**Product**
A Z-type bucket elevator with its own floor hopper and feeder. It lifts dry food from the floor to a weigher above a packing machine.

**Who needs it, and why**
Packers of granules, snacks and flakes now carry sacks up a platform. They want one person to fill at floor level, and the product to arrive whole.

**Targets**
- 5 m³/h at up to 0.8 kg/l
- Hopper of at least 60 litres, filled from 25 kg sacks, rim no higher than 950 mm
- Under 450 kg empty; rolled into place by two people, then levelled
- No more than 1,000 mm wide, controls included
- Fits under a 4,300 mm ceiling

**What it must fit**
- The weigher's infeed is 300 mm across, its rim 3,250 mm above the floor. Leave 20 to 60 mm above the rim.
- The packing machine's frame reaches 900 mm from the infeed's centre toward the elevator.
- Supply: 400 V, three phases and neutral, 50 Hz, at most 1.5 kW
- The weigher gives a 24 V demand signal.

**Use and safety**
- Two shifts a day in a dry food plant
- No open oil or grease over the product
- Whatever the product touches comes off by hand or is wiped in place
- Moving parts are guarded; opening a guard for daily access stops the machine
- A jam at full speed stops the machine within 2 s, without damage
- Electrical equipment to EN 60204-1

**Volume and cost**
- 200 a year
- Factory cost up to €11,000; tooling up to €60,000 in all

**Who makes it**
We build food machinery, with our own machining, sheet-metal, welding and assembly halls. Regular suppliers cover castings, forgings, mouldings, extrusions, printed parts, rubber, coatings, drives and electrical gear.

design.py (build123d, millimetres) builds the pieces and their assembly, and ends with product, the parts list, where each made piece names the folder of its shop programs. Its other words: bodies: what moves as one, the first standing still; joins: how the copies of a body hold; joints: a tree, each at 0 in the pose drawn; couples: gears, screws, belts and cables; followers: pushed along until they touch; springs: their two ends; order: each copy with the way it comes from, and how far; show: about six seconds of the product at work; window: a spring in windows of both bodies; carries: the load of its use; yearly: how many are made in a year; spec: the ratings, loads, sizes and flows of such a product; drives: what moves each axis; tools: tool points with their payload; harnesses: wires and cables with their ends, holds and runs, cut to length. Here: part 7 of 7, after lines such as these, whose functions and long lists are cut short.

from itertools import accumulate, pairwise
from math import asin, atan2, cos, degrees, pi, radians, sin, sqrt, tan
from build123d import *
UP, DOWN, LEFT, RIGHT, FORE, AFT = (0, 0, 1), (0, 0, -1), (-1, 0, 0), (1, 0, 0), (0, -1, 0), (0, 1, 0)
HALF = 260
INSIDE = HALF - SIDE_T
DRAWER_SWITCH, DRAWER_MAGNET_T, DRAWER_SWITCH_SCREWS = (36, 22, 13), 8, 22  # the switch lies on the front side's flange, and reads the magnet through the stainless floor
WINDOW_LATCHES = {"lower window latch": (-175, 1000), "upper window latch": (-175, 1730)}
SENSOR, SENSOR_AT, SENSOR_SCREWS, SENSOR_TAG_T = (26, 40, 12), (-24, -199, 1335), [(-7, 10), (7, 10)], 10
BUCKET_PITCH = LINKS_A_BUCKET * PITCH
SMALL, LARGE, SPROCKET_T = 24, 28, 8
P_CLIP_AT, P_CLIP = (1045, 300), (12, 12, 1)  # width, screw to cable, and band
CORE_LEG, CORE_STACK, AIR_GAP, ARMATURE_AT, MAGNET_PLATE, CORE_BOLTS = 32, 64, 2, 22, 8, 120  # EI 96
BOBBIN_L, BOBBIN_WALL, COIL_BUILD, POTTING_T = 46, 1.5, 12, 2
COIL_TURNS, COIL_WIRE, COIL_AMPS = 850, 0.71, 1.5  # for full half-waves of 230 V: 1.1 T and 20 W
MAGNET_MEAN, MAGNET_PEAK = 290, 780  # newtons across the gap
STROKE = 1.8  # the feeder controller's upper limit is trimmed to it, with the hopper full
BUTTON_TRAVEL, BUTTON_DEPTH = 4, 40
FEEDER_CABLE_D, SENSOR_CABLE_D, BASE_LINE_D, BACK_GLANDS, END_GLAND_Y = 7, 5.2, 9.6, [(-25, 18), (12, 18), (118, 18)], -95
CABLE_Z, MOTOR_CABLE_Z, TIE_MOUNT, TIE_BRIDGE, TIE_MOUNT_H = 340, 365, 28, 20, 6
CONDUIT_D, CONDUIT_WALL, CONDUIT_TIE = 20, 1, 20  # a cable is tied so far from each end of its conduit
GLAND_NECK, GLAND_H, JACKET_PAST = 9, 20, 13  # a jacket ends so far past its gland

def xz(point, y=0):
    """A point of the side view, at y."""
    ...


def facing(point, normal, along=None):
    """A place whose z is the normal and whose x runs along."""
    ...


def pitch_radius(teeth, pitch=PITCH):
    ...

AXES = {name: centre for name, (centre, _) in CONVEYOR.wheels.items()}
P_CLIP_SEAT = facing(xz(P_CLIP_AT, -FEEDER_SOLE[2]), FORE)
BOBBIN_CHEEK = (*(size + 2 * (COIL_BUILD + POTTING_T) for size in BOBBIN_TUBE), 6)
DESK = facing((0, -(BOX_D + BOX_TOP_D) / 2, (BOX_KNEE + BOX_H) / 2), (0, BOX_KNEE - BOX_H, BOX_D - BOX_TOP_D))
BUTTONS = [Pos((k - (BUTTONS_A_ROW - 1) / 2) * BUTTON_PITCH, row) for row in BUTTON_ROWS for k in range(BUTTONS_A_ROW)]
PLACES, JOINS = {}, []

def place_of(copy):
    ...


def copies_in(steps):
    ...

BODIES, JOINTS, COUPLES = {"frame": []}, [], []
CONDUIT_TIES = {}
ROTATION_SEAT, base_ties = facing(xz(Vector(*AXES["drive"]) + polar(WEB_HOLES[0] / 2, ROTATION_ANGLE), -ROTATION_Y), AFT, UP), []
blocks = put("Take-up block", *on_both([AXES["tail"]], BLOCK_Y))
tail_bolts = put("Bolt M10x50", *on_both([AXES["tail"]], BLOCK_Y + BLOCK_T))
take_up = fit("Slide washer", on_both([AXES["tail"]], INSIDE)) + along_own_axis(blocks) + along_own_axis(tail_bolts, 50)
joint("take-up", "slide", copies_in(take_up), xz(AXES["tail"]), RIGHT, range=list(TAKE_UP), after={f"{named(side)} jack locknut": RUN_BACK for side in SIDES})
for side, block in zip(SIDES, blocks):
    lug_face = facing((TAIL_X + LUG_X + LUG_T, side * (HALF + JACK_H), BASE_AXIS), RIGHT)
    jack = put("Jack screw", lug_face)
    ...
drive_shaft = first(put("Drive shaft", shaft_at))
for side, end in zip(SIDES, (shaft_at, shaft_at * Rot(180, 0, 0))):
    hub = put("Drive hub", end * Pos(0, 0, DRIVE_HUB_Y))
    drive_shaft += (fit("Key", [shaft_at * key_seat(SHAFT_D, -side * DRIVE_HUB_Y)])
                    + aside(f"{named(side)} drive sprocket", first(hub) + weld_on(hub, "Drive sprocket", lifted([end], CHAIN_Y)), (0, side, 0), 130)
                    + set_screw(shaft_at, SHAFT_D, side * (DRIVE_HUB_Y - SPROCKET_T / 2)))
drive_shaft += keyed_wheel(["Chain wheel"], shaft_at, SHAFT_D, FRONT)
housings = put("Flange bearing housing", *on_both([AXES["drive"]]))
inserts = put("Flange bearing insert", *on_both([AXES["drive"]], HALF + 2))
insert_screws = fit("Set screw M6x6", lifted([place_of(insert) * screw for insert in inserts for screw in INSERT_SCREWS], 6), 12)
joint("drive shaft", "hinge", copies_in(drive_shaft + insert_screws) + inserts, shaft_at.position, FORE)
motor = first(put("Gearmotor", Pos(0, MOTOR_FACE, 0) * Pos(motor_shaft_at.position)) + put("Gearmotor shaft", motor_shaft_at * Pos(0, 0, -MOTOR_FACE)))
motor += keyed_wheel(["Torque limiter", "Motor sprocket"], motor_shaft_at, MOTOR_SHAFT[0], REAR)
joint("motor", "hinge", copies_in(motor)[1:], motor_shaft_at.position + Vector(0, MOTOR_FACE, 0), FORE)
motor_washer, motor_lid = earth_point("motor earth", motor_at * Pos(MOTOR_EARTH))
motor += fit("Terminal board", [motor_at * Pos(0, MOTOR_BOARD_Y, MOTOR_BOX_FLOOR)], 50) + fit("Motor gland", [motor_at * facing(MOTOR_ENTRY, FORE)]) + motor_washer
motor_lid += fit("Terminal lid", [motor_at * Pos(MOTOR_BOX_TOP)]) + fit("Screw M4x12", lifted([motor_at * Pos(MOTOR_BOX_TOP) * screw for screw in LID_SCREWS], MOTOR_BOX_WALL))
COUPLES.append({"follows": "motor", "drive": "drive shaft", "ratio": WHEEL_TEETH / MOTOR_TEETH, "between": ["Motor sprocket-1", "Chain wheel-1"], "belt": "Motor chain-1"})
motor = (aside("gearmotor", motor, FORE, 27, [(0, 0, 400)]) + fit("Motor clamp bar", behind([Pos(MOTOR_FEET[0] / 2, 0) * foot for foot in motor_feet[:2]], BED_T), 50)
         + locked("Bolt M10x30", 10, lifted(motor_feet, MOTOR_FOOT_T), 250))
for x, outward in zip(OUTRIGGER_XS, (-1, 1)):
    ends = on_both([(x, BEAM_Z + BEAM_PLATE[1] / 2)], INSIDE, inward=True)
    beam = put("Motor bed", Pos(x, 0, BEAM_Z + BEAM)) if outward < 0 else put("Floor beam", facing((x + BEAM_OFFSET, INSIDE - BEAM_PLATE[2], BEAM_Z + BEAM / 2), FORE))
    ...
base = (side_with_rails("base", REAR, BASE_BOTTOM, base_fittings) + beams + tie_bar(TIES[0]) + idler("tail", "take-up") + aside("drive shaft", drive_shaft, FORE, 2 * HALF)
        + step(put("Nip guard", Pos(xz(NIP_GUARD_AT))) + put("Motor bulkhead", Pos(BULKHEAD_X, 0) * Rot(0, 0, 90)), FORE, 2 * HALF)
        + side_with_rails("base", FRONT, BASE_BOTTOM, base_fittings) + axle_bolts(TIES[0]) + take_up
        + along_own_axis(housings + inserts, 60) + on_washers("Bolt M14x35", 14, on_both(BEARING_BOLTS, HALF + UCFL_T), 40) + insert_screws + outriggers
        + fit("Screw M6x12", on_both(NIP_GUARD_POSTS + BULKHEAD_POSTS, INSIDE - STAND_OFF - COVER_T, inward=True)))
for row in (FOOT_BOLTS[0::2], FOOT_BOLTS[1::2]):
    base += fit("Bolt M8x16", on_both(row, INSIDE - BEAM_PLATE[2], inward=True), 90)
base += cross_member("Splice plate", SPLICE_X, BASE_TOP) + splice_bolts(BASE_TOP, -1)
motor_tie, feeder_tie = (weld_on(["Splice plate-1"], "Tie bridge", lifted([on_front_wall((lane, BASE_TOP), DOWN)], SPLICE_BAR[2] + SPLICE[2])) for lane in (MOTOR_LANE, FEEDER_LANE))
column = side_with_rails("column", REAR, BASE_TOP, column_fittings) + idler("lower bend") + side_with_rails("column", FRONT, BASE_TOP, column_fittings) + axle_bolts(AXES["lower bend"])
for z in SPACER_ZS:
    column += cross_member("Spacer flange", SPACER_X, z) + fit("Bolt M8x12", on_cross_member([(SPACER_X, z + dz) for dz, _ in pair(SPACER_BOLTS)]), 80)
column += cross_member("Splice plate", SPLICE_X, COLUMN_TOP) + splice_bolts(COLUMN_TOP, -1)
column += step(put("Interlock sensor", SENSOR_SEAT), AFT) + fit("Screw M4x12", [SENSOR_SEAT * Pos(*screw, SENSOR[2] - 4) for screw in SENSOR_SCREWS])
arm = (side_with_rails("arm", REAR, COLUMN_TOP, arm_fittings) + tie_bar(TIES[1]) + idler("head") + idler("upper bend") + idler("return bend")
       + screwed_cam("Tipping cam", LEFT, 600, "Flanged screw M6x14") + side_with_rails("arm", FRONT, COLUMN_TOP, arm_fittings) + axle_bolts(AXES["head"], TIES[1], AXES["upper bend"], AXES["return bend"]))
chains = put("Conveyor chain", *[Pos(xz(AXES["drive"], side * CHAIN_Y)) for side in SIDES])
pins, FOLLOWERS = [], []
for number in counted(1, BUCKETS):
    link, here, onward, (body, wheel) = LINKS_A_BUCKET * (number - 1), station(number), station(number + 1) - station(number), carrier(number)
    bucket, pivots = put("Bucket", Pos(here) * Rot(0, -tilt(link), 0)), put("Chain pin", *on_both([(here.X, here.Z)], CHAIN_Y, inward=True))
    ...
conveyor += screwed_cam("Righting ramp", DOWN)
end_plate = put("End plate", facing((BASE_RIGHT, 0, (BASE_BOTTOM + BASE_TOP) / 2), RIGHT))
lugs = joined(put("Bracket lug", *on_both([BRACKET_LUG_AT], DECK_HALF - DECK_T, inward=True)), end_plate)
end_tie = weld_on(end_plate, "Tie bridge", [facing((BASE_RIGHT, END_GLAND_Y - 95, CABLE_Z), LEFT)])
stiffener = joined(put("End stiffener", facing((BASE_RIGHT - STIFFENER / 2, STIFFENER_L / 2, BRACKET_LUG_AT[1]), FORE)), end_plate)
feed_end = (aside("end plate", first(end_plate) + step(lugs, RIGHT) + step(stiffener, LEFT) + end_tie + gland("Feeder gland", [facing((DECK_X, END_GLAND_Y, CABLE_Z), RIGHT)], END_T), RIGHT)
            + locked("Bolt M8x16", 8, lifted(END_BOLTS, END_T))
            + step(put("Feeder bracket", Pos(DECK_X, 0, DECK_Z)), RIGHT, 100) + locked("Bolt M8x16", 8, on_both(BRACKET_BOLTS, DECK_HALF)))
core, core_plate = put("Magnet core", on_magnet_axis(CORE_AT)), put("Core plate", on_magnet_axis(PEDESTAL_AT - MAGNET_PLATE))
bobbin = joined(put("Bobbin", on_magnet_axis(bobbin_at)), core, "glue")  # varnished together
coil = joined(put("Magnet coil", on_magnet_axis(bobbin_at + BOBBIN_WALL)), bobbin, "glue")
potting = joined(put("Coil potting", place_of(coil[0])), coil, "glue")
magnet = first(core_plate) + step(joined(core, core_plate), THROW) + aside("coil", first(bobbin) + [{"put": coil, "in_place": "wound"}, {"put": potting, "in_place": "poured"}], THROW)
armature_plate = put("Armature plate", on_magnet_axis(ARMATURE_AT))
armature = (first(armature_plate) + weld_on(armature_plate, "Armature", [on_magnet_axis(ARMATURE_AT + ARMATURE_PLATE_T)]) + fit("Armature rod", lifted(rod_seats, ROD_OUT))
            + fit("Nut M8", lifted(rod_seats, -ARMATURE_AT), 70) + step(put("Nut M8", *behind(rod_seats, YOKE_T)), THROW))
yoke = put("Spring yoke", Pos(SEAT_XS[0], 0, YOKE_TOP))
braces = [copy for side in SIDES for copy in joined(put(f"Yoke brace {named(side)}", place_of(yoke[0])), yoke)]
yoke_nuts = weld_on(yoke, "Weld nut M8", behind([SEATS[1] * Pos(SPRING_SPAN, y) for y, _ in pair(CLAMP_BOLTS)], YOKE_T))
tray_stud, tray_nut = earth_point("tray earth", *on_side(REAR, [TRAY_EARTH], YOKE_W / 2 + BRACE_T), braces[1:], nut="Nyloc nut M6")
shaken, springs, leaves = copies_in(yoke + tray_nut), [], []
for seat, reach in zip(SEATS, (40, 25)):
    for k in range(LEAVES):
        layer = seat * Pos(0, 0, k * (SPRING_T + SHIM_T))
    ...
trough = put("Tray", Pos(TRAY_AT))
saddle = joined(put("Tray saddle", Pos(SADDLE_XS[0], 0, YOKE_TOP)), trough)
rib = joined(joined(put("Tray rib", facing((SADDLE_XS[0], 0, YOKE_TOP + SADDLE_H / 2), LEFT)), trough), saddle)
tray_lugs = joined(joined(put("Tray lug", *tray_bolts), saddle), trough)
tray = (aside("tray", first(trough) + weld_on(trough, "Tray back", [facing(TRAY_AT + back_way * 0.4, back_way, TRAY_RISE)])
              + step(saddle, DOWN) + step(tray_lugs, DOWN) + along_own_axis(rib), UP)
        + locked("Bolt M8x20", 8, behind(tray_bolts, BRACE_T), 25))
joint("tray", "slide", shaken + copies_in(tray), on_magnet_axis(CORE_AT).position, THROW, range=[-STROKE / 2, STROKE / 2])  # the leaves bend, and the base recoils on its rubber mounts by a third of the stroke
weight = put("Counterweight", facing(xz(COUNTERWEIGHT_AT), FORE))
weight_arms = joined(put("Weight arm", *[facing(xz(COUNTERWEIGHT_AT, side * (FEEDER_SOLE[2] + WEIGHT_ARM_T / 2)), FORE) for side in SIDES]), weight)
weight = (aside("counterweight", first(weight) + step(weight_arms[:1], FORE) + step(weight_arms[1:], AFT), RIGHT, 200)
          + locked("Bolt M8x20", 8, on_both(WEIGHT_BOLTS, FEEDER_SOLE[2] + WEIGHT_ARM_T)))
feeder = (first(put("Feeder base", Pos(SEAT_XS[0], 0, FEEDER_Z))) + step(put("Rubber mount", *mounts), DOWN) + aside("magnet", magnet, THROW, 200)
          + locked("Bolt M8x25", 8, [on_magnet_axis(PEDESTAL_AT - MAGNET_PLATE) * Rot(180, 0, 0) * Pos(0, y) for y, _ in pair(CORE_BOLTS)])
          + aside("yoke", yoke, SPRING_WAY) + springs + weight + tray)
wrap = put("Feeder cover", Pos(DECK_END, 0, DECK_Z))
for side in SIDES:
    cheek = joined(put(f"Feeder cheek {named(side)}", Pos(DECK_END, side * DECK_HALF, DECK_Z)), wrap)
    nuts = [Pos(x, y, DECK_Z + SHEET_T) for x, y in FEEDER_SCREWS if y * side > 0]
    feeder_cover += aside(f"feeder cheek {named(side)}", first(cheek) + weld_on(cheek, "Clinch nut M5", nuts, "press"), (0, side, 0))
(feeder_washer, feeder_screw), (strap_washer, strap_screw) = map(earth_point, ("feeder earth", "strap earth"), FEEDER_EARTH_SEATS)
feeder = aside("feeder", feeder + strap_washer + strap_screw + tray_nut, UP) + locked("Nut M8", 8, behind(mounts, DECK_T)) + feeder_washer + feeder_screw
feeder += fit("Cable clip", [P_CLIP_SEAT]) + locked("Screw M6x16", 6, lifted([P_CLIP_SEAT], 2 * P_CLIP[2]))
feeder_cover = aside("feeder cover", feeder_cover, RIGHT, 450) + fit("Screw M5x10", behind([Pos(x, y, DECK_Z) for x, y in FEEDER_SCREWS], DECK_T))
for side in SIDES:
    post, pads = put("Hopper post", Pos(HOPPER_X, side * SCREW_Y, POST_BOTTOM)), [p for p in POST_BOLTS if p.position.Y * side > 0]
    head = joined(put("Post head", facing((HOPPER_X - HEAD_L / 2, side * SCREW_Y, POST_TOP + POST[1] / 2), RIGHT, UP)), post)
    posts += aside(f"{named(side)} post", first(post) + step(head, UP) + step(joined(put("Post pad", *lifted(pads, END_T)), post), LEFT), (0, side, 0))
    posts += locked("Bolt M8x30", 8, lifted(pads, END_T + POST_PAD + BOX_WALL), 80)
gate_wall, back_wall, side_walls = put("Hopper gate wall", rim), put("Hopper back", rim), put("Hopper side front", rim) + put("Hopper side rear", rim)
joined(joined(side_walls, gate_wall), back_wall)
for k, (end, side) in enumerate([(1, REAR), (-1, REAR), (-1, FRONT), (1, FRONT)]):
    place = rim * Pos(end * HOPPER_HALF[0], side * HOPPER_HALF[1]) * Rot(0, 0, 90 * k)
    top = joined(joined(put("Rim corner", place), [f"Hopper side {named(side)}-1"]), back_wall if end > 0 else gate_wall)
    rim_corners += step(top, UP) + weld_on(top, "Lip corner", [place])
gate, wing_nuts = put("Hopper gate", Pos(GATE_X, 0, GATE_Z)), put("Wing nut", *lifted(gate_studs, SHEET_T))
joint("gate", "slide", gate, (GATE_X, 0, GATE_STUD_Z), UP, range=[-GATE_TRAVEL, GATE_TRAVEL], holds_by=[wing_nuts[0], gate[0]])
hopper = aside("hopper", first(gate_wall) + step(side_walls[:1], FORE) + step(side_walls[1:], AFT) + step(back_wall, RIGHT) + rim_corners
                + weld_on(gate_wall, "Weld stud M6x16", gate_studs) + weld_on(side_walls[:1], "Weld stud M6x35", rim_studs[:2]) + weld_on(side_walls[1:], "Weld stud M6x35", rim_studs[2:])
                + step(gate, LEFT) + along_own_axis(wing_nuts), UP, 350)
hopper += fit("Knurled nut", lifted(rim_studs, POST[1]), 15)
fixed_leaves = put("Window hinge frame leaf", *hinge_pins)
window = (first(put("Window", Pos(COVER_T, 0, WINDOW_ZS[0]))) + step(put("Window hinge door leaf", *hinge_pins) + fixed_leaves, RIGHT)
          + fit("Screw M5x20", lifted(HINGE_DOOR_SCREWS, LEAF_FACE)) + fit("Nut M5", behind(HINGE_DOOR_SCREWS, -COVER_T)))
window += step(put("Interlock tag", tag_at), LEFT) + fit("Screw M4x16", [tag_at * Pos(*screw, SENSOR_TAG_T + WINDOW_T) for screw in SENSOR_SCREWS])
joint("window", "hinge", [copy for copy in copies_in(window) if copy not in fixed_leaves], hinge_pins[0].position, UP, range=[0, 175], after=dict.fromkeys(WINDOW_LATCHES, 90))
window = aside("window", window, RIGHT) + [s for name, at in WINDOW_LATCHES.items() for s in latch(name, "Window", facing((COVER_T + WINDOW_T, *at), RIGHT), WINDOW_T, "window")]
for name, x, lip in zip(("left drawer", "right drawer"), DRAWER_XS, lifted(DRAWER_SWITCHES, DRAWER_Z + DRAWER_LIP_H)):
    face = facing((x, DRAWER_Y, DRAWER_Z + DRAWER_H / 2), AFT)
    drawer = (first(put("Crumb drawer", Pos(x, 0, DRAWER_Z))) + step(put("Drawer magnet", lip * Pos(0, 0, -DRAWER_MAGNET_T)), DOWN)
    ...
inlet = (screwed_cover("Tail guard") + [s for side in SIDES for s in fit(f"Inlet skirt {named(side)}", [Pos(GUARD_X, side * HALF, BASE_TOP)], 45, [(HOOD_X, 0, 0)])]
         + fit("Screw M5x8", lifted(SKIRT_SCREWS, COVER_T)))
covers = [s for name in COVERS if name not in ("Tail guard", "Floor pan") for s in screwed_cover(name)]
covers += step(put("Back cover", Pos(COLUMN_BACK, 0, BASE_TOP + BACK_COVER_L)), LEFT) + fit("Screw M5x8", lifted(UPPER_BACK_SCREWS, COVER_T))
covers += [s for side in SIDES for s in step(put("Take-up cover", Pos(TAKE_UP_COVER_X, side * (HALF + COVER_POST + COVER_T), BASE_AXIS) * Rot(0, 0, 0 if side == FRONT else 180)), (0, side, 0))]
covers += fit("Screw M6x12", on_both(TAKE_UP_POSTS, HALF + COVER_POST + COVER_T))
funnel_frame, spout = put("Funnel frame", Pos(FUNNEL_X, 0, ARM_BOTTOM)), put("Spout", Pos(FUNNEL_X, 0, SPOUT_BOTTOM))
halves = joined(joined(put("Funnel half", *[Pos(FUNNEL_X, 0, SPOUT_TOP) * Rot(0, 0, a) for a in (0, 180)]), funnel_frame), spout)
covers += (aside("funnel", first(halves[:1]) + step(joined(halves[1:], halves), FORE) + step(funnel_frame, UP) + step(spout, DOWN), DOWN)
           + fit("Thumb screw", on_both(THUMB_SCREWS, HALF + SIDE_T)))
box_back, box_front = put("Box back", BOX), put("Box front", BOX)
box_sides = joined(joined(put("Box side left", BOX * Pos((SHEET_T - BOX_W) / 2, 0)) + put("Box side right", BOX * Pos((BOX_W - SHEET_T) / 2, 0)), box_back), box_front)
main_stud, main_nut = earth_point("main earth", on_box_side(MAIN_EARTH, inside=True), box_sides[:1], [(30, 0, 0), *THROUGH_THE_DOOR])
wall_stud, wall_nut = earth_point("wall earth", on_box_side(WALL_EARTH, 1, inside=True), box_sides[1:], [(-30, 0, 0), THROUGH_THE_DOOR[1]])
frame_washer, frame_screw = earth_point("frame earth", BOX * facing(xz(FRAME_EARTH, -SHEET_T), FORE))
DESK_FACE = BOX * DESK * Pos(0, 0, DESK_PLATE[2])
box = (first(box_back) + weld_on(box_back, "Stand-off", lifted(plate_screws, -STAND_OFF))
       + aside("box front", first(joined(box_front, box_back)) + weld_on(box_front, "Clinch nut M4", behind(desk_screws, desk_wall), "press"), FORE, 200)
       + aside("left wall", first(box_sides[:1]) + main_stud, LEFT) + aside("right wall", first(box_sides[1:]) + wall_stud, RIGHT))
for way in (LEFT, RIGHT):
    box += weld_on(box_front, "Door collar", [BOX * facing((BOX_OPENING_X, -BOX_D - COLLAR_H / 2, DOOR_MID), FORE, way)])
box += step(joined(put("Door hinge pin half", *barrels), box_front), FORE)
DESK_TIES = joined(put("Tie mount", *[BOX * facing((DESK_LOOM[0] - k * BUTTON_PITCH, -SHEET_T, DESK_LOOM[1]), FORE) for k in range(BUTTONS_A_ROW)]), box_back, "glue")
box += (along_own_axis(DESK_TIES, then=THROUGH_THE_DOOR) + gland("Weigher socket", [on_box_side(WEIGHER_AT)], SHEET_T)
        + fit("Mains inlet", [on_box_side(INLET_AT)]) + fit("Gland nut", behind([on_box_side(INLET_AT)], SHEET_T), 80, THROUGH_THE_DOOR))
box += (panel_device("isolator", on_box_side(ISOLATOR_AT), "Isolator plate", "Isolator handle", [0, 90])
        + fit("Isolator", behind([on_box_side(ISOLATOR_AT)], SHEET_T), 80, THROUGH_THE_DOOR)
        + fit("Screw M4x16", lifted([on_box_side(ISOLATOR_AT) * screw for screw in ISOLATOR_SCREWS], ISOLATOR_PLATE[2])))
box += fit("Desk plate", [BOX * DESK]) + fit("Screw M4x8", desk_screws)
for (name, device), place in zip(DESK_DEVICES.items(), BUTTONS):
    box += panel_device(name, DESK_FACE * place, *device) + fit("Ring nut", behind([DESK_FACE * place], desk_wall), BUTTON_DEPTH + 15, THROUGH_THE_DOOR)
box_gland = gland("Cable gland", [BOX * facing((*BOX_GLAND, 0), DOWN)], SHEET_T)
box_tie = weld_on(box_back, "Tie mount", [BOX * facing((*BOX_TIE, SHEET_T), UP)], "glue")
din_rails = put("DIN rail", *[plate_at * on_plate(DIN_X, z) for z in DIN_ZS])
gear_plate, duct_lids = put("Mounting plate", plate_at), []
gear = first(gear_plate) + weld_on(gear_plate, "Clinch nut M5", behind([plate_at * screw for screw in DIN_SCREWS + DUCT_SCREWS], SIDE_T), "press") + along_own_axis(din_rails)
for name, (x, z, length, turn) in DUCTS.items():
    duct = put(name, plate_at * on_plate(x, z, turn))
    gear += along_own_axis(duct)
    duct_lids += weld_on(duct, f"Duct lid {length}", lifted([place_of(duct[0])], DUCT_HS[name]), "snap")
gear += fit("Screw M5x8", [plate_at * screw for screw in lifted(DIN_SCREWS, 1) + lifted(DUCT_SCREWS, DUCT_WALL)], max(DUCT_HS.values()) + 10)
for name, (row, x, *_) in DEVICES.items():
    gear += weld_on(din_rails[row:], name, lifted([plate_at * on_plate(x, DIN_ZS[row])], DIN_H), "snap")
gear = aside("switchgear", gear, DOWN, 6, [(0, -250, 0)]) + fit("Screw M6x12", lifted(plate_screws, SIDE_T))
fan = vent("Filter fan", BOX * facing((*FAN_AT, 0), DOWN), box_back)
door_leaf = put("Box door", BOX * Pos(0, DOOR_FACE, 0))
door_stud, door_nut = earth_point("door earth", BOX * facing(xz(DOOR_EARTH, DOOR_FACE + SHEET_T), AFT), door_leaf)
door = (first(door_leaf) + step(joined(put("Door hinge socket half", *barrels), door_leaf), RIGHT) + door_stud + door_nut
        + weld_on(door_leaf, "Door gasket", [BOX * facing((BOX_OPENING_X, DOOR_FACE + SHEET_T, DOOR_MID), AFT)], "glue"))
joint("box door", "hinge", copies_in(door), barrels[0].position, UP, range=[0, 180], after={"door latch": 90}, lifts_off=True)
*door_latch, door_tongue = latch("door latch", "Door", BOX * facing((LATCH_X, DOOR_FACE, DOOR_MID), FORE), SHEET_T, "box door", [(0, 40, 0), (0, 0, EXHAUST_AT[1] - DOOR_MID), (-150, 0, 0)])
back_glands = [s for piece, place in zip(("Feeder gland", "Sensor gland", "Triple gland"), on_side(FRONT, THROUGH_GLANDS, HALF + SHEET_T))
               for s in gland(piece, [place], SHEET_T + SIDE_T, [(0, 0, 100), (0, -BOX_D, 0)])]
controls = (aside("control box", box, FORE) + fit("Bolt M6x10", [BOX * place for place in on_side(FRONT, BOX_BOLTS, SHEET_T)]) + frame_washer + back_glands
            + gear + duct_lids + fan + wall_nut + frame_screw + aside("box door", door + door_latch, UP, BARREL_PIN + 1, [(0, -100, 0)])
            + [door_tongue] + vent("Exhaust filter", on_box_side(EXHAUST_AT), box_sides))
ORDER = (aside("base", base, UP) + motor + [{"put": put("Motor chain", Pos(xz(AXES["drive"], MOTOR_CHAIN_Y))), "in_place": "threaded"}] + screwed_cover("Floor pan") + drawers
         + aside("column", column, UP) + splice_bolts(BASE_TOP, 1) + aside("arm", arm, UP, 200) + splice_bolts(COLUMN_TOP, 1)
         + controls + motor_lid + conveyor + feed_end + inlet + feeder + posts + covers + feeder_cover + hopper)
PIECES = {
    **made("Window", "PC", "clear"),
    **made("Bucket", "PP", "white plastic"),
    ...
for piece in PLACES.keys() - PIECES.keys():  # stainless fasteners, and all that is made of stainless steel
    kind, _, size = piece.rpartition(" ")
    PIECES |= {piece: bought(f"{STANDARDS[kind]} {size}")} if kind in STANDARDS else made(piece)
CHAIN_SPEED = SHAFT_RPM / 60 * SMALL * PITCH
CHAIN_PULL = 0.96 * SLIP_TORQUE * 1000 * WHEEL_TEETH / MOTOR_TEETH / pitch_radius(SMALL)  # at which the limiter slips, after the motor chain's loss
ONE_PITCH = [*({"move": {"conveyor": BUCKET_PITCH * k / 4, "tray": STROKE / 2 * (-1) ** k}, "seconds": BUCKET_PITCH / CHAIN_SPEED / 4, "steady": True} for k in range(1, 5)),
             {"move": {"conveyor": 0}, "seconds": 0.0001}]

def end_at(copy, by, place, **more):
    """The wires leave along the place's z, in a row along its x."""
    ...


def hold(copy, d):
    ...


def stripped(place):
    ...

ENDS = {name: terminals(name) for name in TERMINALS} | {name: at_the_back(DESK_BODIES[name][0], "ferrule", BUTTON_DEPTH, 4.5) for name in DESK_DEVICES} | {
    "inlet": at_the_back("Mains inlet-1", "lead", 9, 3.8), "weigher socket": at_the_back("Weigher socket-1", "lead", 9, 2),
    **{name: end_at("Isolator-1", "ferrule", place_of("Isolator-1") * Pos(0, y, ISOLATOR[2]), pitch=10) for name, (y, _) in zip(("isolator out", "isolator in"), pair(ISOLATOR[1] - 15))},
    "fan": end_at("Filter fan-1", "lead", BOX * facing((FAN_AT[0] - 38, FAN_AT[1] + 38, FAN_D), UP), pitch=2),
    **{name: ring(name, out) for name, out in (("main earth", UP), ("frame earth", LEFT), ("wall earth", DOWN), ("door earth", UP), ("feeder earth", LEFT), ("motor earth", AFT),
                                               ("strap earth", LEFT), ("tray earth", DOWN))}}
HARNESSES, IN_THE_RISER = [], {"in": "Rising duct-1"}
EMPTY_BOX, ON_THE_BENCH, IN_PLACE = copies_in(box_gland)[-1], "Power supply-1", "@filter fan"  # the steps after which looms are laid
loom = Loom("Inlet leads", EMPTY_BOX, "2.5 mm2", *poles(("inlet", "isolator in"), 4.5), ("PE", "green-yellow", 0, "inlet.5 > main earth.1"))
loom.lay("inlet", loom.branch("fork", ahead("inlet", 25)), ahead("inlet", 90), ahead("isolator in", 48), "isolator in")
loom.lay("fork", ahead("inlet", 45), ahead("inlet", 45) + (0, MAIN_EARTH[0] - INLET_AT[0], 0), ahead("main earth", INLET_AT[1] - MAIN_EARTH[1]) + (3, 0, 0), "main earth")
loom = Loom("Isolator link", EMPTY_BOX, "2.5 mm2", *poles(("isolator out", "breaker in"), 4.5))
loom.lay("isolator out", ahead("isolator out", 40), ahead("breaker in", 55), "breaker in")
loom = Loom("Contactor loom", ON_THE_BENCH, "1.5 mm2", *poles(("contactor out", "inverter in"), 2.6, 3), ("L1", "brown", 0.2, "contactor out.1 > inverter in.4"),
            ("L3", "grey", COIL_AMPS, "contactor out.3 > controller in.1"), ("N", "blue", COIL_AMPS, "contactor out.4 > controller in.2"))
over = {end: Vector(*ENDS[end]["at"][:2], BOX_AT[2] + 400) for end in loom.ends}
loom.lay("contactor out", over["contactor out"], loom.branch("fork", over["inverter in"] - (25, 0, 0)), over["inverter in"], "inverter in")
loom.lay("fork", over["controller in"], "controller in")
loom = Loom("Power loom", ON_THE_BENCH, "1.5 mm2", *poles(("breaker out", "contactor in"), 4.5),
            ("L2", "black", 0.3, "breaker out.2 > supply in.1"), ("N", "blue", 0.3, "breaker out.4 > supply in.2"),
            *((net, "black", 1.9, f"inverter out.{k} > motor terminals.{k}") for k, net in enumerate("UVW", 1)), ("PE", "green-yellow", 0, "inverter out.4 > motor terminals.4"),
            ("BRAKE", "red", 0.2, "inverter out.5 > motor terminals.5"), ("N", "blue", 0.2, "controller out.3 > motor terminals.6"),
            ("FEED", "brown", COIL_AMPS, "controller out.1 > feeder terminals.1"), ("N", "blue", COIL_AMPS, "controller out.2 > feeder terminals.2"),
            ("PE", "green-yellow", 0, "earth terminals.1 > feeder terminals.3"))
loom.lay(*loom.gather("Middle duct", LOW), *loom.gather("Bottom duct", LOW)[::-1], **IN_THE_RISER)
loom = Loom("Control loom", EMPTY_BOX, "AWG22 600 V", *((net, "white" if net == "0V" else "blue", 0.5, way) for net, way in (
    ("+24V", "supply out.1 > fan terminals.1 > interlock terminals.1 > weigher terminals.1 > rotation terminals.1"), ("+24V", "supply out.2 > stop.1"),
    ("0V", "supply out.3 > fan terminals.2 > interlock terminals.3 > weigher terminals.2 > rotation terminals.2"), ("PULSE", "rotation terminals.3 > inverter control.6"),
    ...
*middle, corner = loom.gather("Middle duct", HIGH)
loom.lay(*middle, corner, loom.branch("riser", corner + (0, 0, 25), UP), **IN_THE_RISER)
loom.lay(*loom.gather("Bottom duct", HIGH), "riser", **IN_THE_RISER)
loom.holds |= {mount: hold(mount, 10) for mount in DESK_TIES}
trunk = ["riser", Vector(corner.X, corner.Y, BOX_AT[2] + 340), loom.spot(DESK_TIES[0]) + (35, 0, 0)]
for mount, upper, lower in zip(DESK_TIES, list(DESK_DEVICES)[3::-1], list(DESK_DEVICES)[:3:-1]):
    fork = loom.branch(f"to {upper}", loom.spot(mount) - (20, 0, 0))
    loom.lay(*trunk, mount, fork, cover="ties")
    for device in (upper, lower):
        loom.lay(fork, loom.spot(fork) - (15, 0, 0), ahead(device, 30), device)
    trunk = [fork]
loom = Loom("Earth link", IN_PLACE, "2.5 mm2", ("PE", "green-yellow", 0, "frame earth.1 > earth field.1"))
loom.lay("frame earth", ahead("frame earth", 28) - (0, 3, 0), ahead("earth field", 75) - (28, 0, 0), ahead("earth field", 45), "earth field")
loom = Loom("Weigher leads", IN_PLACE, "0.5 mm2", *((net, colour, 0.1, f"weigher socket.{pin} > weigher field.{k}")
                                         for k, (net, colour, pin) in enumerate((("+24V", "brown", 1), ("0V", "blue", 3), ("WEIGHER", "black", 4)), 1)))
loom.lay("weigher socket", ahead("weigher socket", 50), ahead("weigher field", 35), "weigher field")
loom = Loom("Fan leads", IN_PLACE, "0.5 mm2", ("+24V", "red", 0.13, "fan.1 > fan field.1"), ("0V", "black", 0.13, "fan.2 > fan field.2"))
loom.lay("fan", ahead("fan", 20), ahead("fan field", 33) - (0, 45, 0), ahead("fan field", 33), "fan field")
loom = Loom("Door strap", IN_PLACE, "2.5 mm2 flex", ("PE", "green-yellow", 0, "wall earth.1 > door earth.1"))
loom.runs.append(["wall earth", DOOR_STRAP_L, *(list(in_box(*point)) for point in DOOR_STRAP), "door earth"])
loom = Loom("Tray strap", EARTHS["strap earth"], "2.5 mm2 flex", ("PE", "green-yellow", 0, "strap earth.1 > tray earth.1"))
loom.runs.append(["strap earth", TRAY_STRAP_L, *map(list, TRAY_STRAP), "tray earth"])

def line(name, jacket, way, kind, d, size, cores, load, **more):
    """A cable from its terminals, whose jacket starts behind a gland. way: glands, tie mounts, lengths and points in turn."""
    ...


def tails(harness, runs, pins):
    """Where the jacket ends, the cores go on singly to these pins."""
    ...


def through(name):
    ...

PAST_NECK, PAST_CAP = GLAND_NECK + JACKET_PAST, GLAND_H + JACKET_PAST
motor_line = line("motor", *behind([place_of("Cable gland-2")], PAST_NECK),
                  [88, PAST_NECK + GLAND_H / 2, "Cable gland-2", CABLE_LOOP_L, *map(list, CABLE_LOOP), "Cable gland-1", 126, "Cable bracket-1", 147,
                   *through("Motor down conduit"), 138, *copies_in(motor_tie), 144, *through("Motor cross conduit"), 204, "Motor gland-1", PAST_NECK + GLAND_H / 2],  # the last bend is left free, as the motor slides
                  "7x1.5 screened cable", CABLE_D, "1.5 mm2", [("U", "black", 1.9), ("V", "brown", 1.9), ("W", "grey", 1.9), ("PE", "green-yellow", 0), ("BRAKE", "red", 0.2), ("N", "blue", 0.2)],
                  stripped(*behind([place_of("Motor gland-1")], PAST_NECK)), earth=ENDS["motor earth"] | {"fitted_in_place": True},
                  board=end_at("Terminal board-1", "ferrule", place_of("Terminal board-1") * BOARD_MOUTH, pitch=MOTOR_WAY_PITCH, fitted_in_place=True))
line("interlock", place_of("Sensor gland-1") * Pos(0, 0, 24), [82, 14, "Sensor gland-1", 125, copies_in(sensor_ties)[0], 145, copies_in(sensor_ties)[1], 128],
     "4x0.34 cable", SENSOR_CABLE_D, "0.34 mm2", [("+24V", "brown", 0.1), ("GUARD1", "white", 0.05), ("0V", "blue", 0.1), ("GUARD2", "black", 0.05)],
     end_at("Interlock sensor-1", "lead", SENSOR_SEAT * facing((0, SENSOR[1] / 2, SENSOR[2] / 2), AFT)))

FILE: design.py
feeder_line = line("feeder", place_of("Feeder gland-2") * Pos(0, 0, PAST_CAP),
                   [85, PAST_CAP - GLAND_H / 2, "Feeder gland-2", 150, *through("Feeder down conduit"), 87, *copies_in(feeder_tie), 150,
                    *through("Feeder cross conduit"), 115, *copies_in(end_tie), 115, "Feeder gland-1", 92, "Cable clip-1", 20],
                   "3x1.5 cable", FEEDER_CABLE_D, "1.5 mm2", [("FEED", "brown", COIL_AMPS), ("N", "blue", COIL_AMPS), ("PE", "green-yellow", 0)],
                   stripped(P_CLIP_SEAT * facing((20, P_CLIP[1], P_CLIP[2] + FEEDER_CABLE_D / 2), RIGHT)), earth=ENDS["feeder earth"],
                   coil=end_at("Magnet coil-1", "lead", place_of("Magnet coil-1") * facing((-CORE_STACK / 2 - 5, BOBBIN_CHEEK[1] / 2, BOBBIN_L / 2), AFT, UP), pitch=6, after="@feeder"))
for copy in ("Feeder gland-1", *copies_in(end_tie)):
    feeder_line["holds"][copy]["after"] = "@end plate"
tails(feeder_line, [{"via": ["load", 110, "coil"], "cover": "sleeve"}, ["load", 150, "earth"]], ("coil.1", "coil.2", "earth.1"))  # sealed splices join the cores to the potted coil's leads

BASE_CABLES = {  # the unit, where its cable leaves it, the cable's diameter, its nets
    **{name: (f"Drawer switch-{k}", facing((DRAWER_SWITCH[0] / 2, 0, DRAWER_SWITCH[2] / 2), RIGHT), 4.8, (f"{comes}1", f"{goes}1", f"{comes}2", f"{goes}2"))
       for k, (name, comes, goes) in enumerate((("left drawer", "GUARD", "LINK"), ("right drawer", "LINK", "SHUT")), 1)},
    "rotation": ("Rotation sensor-1", facing((0, SENSOR[1] / 2, SENSOR[2] / 2), AFT), 4.3, ("+24V", "0V", "PULSE"))}
upper_tie, middle_tie, lower_tie, side_tie = copies_in(base_ties)
over_the_conduit = [place_of(upper_tie).position.X, CONDUIT_D + BASE_LINE_D / 2 + 1 - INSIDE, CABLE_Z]

HARNESSES.append({
    "name": "Base line", "after": copies_in(back_glands)[-1],
    "ends": {end: spec for name, (unit, mouth, _, _) in BASE_CABLES.items()
             for end, spec in ((name, end_at(unit, "lead", place_of(unit) * mouth)), (f"{name} field", ENDS[f"{name} field"] | {"fitted_in_place": True, "after": IN_PLACE}))},
    "holds": {copy: hold(copy, BASE_LINE_D) for copy in (*copies_in(box_tie + base_ties), "Triple gland-1", *CONDUIT_TIES["Sensor conduit"])}
    | {side_tie: hold(side_tie, BASE_CABLES["rotation"][2])},
    "runs": [*([f"{name} field", length, *copies_in(box_tie)] for name, length in zip(BASE_CABLES, (160, 150, 140))),
             [*copies_in(box_tie), 160, "Triple gland-1", 150, CONDUIT_TIES["Sensor conduit"][0]], {"via": through("Sensor conduit"), "in": "Sensor conduit-1"},
             [CONDUIT_TIES["Sensor conduit"][1], 80, upper_tie, 139, over_the_conduit, middle_tie, 149, lower_tie, 58, "left drawer"], [lower_tie, 155, "right drawer"],
             [middle_tie, 145, side_tie, 101, "rotation"]],
    "cables": [{"kind": f"{len(nets)}x0.25 cable", "d": d, "from": f"{name} field", "to": name,
                "cores": [[net, str(k), str(k), colour, 0.05] for k, (net, colour) in enumerate(zip(nets, ("brown", "blue", "black", "white")), 1)]}
               for name, (_, _, d, nets) in BASE_CABLES.items()]})

product = {
    "name": "Z-type stainless bucket elevator",
    "yearly": 200,
    "pieces": {piece: PIECES[piece] for piece in PLACES},
    "bodies": BODIES,
    "joins": JOINS,
    "joints": JOINTS,
    "couples": COUPLES,
    "followers": FOLLOWERS,
    "springs": leaves,
    "drives": [{"joint": "conveyor", "by": ["Gearmotor-1", "Gearmotor shaft-1"], "rated": round(CHAIN_PULL), "peak": round(CHAIN_PULL), "speed": round(CHAIN_SPEED), "brake": True},
               {"joint": "tray", "by": ["Magnet coil-1", "Armature-1"], "rated": MAGNET_MEAN, "peak": MAGNET_PEAK, "speed": round(pi * STROKE * 50), "brake": False}],
    "tools": [{"on": "Bucket-72", "at": list(place_of("Bucket-72").position), "payload_kg": 36}],
    "carries": [{"on": side_walls + back_wall, "newtons": 510}, {"on": trough, "newtons": 200}],  # a hopper full of salt, and the share of it that stands on the tray
    "harnesses": HARNESSES,
    "order": ORDER,
    "show": [{"move": {"isolator": 90, "hand selector": 90, "elevator selector": 90, "feeder selector": 90}, "seconds": 0.3},
             {"move": {"start": BUTTON_TRAVEL}, "seconds": 0.1}, {"move": {"start": 0}, "seconds": 0.1}, *10 * ONE_PITCH,
             {"move": {"stop": BUTTON_TRAVEL, "tray": 0}, "seconds": 0.1}, {"move": {"stop": 0, "isolator": 0, **dict.fromkeys((*WINDOW_LATCHES, "door latch", "right drawer latch"), 90)}, "seconds": 0.3},
             {"move": {"window": 90, "box door": 100, "right drawer": 250}, "seconds": 1.3}],
    "spec": {"size": [3395, None, 3890], "grams": 390000,
             "volts": 400, "watts": 1200,
             "work": [{"drive": "conveyor", "by": "motor", "out": "rising run", "travel": BUCKET_PITCH, "newtons": 520, "rated": round(CHAIN_PULL)}],
             "loads": [{"joint": "drive shaft", "newton_metres": round(CHAIN_PULL * pitch_radius(SMALL) / 1000)}],
             "mates": [["Drive shaft-1", "keyed shaft 30"], ["Drive hub-1", "keyed hub 30"], ["Idler axle-1", "shaft seat 6204"], ["Idler hub-1", "housing seat 6204"],
                       ["Base side front-1", "UCFL 206 frame", list(xz(AXES["drive"], -HALF)), FORE],
                       ["Desk plate-1", "22 hole", list((DESK_FACE * BUTTONS[1]).position), list(Plane(DESK).z_dir)]]},
}
